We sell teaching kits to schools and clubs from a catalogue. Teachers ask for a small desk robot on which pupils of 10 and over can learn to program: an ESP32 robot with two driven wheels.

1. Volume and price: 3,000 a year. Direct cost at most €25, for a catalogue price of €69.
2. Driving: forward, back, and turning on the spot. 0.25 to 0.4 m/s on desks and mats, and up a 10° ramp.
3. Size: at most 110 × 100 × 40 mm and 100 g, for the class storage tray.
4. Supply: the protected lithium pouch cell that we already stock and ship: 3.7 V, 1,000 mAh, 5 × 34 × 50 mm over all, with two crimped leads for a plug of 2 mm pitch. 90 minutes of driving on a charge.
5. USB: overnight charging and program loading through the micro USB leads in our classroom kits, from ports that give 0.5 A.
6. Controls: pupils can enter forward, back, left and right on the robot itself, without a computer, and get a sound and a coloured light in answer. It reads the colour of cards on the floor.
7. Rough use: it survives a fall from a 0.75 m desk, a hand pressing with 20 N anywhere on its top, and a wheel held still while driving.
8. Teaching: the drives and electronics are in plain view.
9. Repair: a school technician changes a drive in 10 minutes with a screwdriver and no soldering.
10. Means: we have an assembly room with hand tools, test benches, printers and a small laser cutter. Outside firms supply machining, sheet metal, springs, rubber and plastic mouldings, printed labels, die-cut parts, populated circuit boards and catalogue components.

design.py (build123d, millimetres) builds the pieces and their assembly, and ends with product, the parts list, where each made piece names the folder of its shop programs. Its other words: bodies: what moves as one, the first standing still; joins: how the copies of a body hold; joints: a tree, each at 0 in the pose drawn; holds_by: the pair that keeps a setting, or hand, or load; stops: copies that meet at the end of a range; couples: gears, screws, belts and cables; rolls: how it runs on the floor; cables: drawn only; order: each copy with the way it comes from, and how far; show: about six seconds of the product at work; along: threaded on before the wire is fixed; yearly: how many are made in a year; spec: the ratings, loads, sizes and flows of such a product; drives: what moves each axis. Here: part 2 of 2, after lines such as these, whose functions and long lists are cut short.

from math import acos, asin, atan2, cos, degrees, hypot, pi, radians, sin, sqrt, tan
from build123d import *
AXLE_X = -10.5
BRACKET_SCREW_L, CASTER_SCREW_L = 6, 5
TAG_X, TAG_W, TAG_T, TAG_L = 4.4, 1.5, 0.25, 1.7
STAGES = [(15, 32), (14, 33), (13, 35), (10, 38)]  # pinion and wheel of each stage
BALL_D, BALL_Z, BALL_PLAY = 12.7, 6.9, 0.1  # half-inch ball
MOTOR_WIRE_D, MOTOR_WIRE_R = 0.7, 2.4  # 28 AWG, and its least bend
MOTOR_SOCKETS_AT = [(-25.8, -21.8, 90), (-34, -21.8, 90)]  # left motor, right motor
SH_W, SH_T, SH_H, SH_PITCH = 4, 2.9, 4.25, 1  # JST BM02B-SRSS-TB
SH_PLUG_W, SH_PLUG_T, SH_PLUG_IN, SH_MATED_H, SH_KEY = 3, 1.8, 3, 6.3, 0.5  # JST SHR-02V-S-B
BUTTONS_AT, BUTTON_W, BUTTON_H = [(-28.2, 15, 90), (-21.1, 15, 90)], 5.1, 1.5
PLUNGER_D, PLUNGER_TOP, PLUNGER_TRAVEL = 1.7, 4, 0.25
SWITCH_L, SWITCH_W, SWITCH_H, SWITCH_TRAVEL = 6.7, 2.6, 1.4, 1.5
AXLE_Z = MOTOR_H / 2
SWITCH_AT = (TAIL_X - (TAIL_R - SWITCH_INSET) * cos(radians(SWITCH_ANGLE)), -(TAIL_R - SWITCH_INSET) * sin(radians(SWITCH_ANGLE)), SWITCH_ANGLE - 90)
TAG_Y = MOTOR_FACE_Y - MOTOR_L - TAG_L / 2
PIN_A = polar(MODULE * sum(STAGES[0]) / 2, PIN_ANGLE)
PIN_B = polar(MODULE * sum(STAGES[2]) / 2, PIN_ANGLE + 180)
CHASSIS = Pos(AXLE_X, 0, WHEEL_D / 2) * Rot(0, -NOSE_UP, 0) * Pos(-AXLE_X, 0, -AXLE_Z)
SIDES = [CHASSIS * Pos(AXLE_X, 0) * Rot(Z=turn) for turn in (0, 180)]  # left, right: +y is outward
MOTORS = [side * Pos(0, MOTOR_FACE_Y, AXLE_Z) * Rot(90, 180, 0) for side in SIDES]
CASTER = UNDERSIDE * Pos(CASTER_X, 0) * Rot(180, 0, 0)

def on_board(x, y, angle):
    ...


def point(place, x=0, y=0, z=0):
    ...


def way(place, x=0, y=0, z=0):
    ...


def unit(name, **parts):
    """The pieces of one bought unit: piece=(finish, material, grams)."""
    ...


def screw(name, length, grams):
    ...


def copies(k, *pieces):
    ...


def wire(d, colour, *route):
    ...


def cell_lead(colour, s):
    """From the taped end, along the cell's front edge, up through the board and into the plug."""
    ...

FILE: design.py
def motor_lead(colour, k, front):
    """From a tag of motor k, behind the right motor and down into its plug. The front tag's wire arches over the end cap's boss; every bend is slack."""
    r, apart, tag_y, tag_top = MOTOR_WIRE_R, 1.4 * MOTOR_WIRE_D, TAG_Y * (1, -1)[k], AXLE_Z + TAG_W / 2
    plug_x, plug_y = MOTOR_SOCKETS_AT[k][0], MOTOR_SOCKETS_AT[k][1] + (SH_PITCH / 2 if front else -SH_PITCH / 2)
    x = AXLE_X - TAG_X - r - (1 + k) * apart
    if front:
        z, top = tag_top + r + (1 - k) * apart, SH_MATED_H + r + apart
        start = [((AXLE_X + TAG_X, tag_y, tag_top), (0, 0, 1)), ((AXLE_X + TAG_X - r, tag_y, z), (-1, 0, 0)), ((x + r, tag_y, z), (-1, 0, 0))]
    else:
        z, top = AXLE_Z, SH_MATED_H + r
        start = [((AXLE_X - TAG_X, tag_y, z), (-1, 0, 0))]
    return wire(MOTOR_WIRE_D, colour, *start, ((x, tag_y - r, z), (0, -1, 0)), ((plug_x + r, plug_y, top), (-1, 0, 0)), ((plug_x, plug_y, SH_MATED_H), (0, 0, -1)))


GEARMOTOR = "N20 gearmotor 6 V 300 rpm, 0.6 A stalled, with 51:1 spur gearbox"
FIXED = ("Motor can", "Motor end cap", ("Motor brush", 2), ("Motor magnet", 2), "Gearbox frame", ("Gearbox screw", 2), "Long gear pin", "Short gear pin")
ROTOR = ("Motor rotor", ("Motor coil", 3), "Motor pinion")
TRAIN = [("rotor", "Motor pinion", (0, 0)), ("first gear", "First gear", PIN_A), ("second gear", "Second gear", (0, 0)), ("third gear", "Third gear", PIN_B), ("wheel", "Output shaft", (0, 0))]
HANDS, KEYS = list(enumerate(("left", "right"))), list(enumerate(("user", "boot")))
UP, DOWN = way(CHASSIS, z=1), way(CHASSIS, z=-1)
SOLDERED = {
    "Radio module-1": ["Radio chips-1", "Radio shield-1"], "USB socket-1": ["USB tongue-1"], "Cell socket-1": ["Socket pin-1", "Socket pin-2"],
    "Bulk capacitor base-1": ["Bulk capacitor-1"], "Filter capacitor base-1": ["Filter capacitor-1"], "Push button-1": ["Button plunger-1"],
    "Push button-2": ["Button plunger-2"], "Power switch-1": ["Switch knob-1"], "RGB LED-1": [], "Motor socket-1": [], "Motor socket-2": [],
    "Buzzer-1": ["Buzzer pin-1", "Buzzer pin-2"],
}

product = {
    "name": "Robus ESP32 two-wheel teaching robot",
    "yearly": 3000,
    "pieces": {
        "Chassis board": {"folder": "chassis_board", "material": "FR4", "finish": "#1f6db5 plastic"},
        "Motor bracket": {"folder": "motor_bracket", "material": "ABS", "finish": "clear"},  # shows the gears
        "Wheel hub": {"folder": "wheel_hub", "material": "ABS", "finish": "#e4e1d8 plastic"},
        "Tyre": {"folder": "tyre", "material": "silicone", "finish": "black rubber"},
        "Caster cup": {"folder": "caster_cup", "material": "acetal (POM)", "finish": "black plastic"},
        "Cell pad": {"folder": "cell_pad", "material": "PET", "finish": "clear"},
        "Caster ball": {"bought": "BALL 12.7", "finish": "chrome"},
        # A fused nylon patch locks each bracket screw by friction in its nut; adhesive would crack the ABS
        "Bracket screw": screw("pan head cross-recess screw M2 x 6, JIS B 1111, with nylon patch", BRACKET_SCREW_L, 0.2),
        "Caster screw": screw("pan head cross-recess screw M2 x 5, JIS B 1111, with thread-locking patch", CASTER_SCREW_L, 0.18),
        "Nut": {"bought": "ISO4032 M2", "finish": "zinc steel"},
        **unit(GEARMOTOR, Motor_can=("#d9d7d0 paint", "steel", 2.1), Motor_end_cap=("#222222 plastic", "PA6", 0.2), Motor_brush=("tin", "phosphor bronze", 0.02),
               Motor_magnet=("dark grey paint", "ferrite", 0.5), Motor_rotor=("steel", "steel", 1.3), Motor_coil=("copper", "copper", 0.2), Motor_pinion=("brass", "brass", 0.05),
               Gearbox_frame=("brass", "brass", 2.6), Gearbox_screw=("zinc steel", "steel", 0.04), Long_gear_pin=("steel", "steel", 0.04), Short_gear_pin=("steel", "steel", 0.03),
               First_gear=("steel", "steel", 0.17), Second_gear=("steel", "steel", 0.15), Third_gear=("steel", "steel", 0.18), Output_shaft=("steel", "steel", 0.9)),
        **unit("lithium polymer cell 503450, 3.7 V 1000 mAh, with protection board", Cell=("#b5b2aa paint", "aluminium", 19), Cell_protection_board=("green paint", "FR4", 0.4), Cell_tape=("#a8792a plastic", "PET", 0.2)),
        "Cell plug": {"bought": "JST PHR-2 plug, 2 A", "finish": "white plastic", "material": "PA6", "grams": 0.1},
        "Motor plug": {"bought": "JST SHR-02V-S-B plug, 1 A", "finish": "white plastic", "material": "PBT", "grams": 0.04},
        "Motor socket": {"bought": "JST BM02B-SRSS-TB socket, 1 A", "finish": "#e4dcc4 plastic", "material": "PA6", "grams": 0.06},
        **unit("ESP32-WROOM-32 module, 3.3 V", Radio_module=("#26241f paint", "FR4", 0.9), Radio_chips=("black plastic", "epoxy", 0.3), Radio_shield=("#b3a068 paint", "nickel silver", 0.9)),
        **unit("piezo buzzer 12 mm, 5 V", Buzzer=("black plastic", "PBT", 1.2), Buzzer_pin=("tin", "brass", 0.01)),
        **unit("micro USB B socket Amphenol 10118193-0001LF, 5 V 1.8 A", USB_socket=("#d9d7d0 paint", "stainless steel", 0.2), USB_tongue=("black plastic", "PA6", 0.03)),
        **unit("JST S2B-PH-SM4-TB socket, 2 A", Cell_socket=("#262626 plastic", "PA6", 0.25), Socket_pin=("tin", "brass", 0.02)),
        **unit("electrolytic capacitor 100 uF 16 V", Bulk_capacitor=("aluminium", "aluminium", 0.35), Bulk_capacitor_base=("black plastic", "PA6", 0.05)),
        **unit("electrolytic capacitor 10 uF 16 V", Filter_capacitor=("aluminium", "aluminium", 0.12), Filter_capacitor_base=("black plastic", "PA6", 0.02)),
        **unit("tactile switch 5 x 5, 12 V 50 mA", Push_button=("#cfcbc0 paint", "stainless steel", 0.1), Button_plunger=("brass", "brass", 0.07)),
        **unit("slide switch PCM12, 6 V 0.3 A", Power_switch=("#d9d7d0 paint", "stainless steel", 0.06), Switch_knob=("#333333 plastic", "PA6", 0.01)),
        "RGB LED": {"bought": "WS2813 RGB LED 5050, 3.5 to 5.3 V", "finish": "white plastic", "material": "PA6", "grams": 0.1},
    },
    "bodies": {
        "chassis": ["Chassis board-1"],
        **{f"{hand} wheel": copies(k, "Output shaft", "Wheel hub", "Tyre") for k, hand in HANDS},
        **{f"{hand} rotor": copies(k, *ROTOR) for k, hand in HANDS},
        **{f"{hand} {body}": copies(k, piece) for k, hand in HANDS for body, piece, _ in TRAIN[1:4]},
        "ball": ["Caster ball-1"],
        "knob": ["Switch knob-1"],
        **{f"{key} plunger": [f"Button plunger-{k + 1}"] for k, key in KEYS},
    },
    "joins": [
        *[[copy, "Chassis board-1", "solder"] for copy in SOLDERED],
        ["Cell pad-1", "Chassis board-1", "glue"], ["Cell-1", "Cell pad-1", "glue"],
        ["Cell protection board-1", "Cell-1", "solder"],  # by the cell's two tabs
        ["Cell plug-1", "Cell socket-1", "snap"],  # a friction lock
        *[[*copies(k, "Motor plug", "Motor socket"), "snap"] for k, _ in HANDS],
        ["Caster ball-1", "Caster cup-1", "snap"],
        *[[*copies(k, "Wheel hub", "Output shaft"), "press"] for k, _ in HANDS],
        *[[*copies(k, "Tyre", "Wheel hub"), "press"] for k, _ in HANDS],  # stretched on by 3 %
    ],
    "joints": [
        *[{"name": f"{hand} {body}", "type": "hinge", "on": "chassis", "moves": f"{hand} {body}", "at": point(MOTORS[k], *at), "axis": [0, 1, 0]} for body, _, at in TRAIN[::-1] for k, hand in HANDS],
        {"name": "caster", "type": "ball", "on": "chassis", "moves": "ball", "at": point(CASTER, z=BALL_Z), "axis": [0, 1, 0]},
        {"name": "power switch", "type": "slide", "on": "chassis", "moves": "knob", "at": point(on_board(*SWITCH_AT), z=SWITCH_H / 2), "axis": way(on_board(*SWITCH_AT), x=-1),
         "range": [0, SWITCH_TRAVEL], "holds_by": ["Power switch-1", "Switch knob-1"]},
        *[{"name": f"{key} button", "type": "slide", "on": "chassis", "moves": f"{key} plunger", "at": point(on_board(*BUTTONS_AT[k]), z=BUTTON_H), "axis": DOWN,
           "range": [0, PLUNGER_TRAVEL], "holds_by": copies(k, "Push button", "Button plunger")} for k, key in KEYS],
    ],
    "stops": [
        *[{"joint": "power switch", "at": end, "between": ["Switch knob-1", "Power switch-1"]} for end in (0, SWITCH_TRAVEL)],
        *[{"joint": f"{key} button", "at": end, "between": copies(k, "Button plunger", "Push button")} for k, key in KEYS for end in (0, PLUNGER_TRAVEL)],
    ],
    "couples": [
        {"follows": f"{hand} {TRAIN[s][0]}", "drive": f"{hand} {TRAIN[s + 1][0]}", "ratio": -STAGES[s][1] / STAGES[s][0], "between": copies(k, TRAIN[s][1], TRAIN[s + 1][1])}
        for k, hand in HANDS for s in (3, 2, 1, 0)
    ],
    # 300 rpm and 0.06 N m stalled at the motor's rated 6 V are 180 rpm on the cell, or 0.32 m/s, and 0.02 N m at the bridge's limit of 0.2 A.
    # A hard start or a press on a button rocks it back 14 degrees, onto the board's tail; the cell is then still 0.5 off the floor.
    "drives": [{"joint": f"{hand} wheel", "by": copies(k, "Motor can", "Motor rotor"), "rated": 0.01, "peak": 0.02, "speed": 1080} for k, hand in HANDS],
    "rolls": {"along": [1, 0, 0], "wheels": [*[[f"{hand} wheel", f"Tyre-{k + 1}"] for k, hand in HANDS], ["caster.turn", "Caster ball-1"]]},
    # Rails: VBUS 5 V from the USB socket behind a 0.75 A resettable fuse, 0.2 A for the charger and 0.3 A for the logic; it feeds no motor;
    # VBAT 3.7 V 2 A from the cell, behind its protection board and a transistor that blocks a reversed cell;
    # VM 3.7 V 0.4 A from VBAT alone; VLOGIC 3.7 V (4.7 V on USB) 0.3 A for lamp, buzzer and the MCP1825S regulator, which gives +3V3, 0.5 A at most,
    # to controller, USB bridge, sensor and the motor driver's wake pin. The USB's data lines pass a surge clamp at the socket.
    # Left and right motor, 0.2 A each when stalled: the two 1.5 A bridges of the DRV8833, each limited by its 1 ohm sense resistor (0.2 V), through a resettable fuse (holds 0.125 A, trips at 0.29 A), a 1 A plug and two wires.
    # Colour sensor: two-wire bus. Four arrows: touch inputs behind surge clamps and resistors. Two buttons: inputs with pull-ups. All of these by the board's tracks.
    # There is no brake, encoder or stop button; the slide switch cuts VM and VLOGIC, and with them the drives, through a transistor each, because its contacts bear only 0.3 A of the rails' 0.7 A.
    # The maker fits the cell: its leads go up through the board one at a time, each contact seated in the plug before the other's sleeve comes off.
    # The motors' leads are soldered to the tags on the bench, and only plugged in on the robot.
    "cables": [
        cell_lead("red", 1), cell_lead("black", -1),
        *[motor_lead(colour, k, front) for k, _ in HANDS for colour, front in (("red", True), ("black", False))],
    ],
    "order": [
        {"put": ["Chassis board-1"]},
        *[{"put": [copy, *others], "from": UP, "travel": 15} for copy, others in SOLDERED.items()],  # all but the buzzer are reflowed with the board's small parts
        *[step for k, hand in HANDS for step in (
            {"put": copies(k, *FIXED, *ROTOR, "First gear", "Second gear", "Third gear", "Output shaft"), "from": UP, "travel": 20},
            {"put": copies(k, "Motor bracket"), "from": UP, "travel": 20},
            {"put": copies(k, ("Nut", 2)), "from": UP, "travel": 15},
            {"put": copies(k, ("Bracket screw", 2)), "from": DOWN, "travel": 15},
        )],
        {"put": ["Motor plug-1", "Motor plug-2"], "from": UP, "travel": 15},
        {"put": ["Caster cup-1"], "from": DOWN, "travel": 15},
        {"put": ["Caster screw-1", "Caster screw-2"], "from": DOWN, "travel": 20},
        {"put": ["Nut-5", "Nut-6"], "from": UP, "travel": 10},
        {"put": ["Caster ball-1"], "from": DOWN, "travel": 15},
        *[step for k, hand in HANDS for step in (
            {"group": f"{hand} wheel", "steps": [{"put": copies(k, "Wheel hub")}, {"put": copies(k, "Tyre"), "from": way(SIDES[k], y=1), "travel": 12}]},
            {"put": [f"@{hand} wheel"], "from": way(SIDES[k], y=1), "travel": 15},
        )],
        {"put": ["Cell pad-1"], "from": DOWN, "travel": 15},
        {"put": ["Cell-1", "Cell protection board-1", "Cell tape-1"], "from": DOWN, "travel": 20},  # from a nest that registers on the four screw heads
        {"put": ["Cell plug-1"], "path": [way(CHASSIS, y=5.5), way(CHASSIS, z=15)]},
    ],
    "show": [
        {"move": {"power switch": SWITCH_TRAVEL}, "seconds": 0.4}, {"light": True, "seconds": 0.6},
        {"move": {"user button": PLUNGER_TRAVEL}, "seconds": 0.2}, {"move": {"user button": 0}, "seconds": 0.2},
        {"move": {"roll": 160}, "seconds": 1.6}, {"move": {"roll": -60}, "seconds": 2}, {"move": {"roll": 0}, "seconds": 1},
    ],
    "spec": {"size": [91, 83, 34], "grams": 85, "volts": 3.7},
}
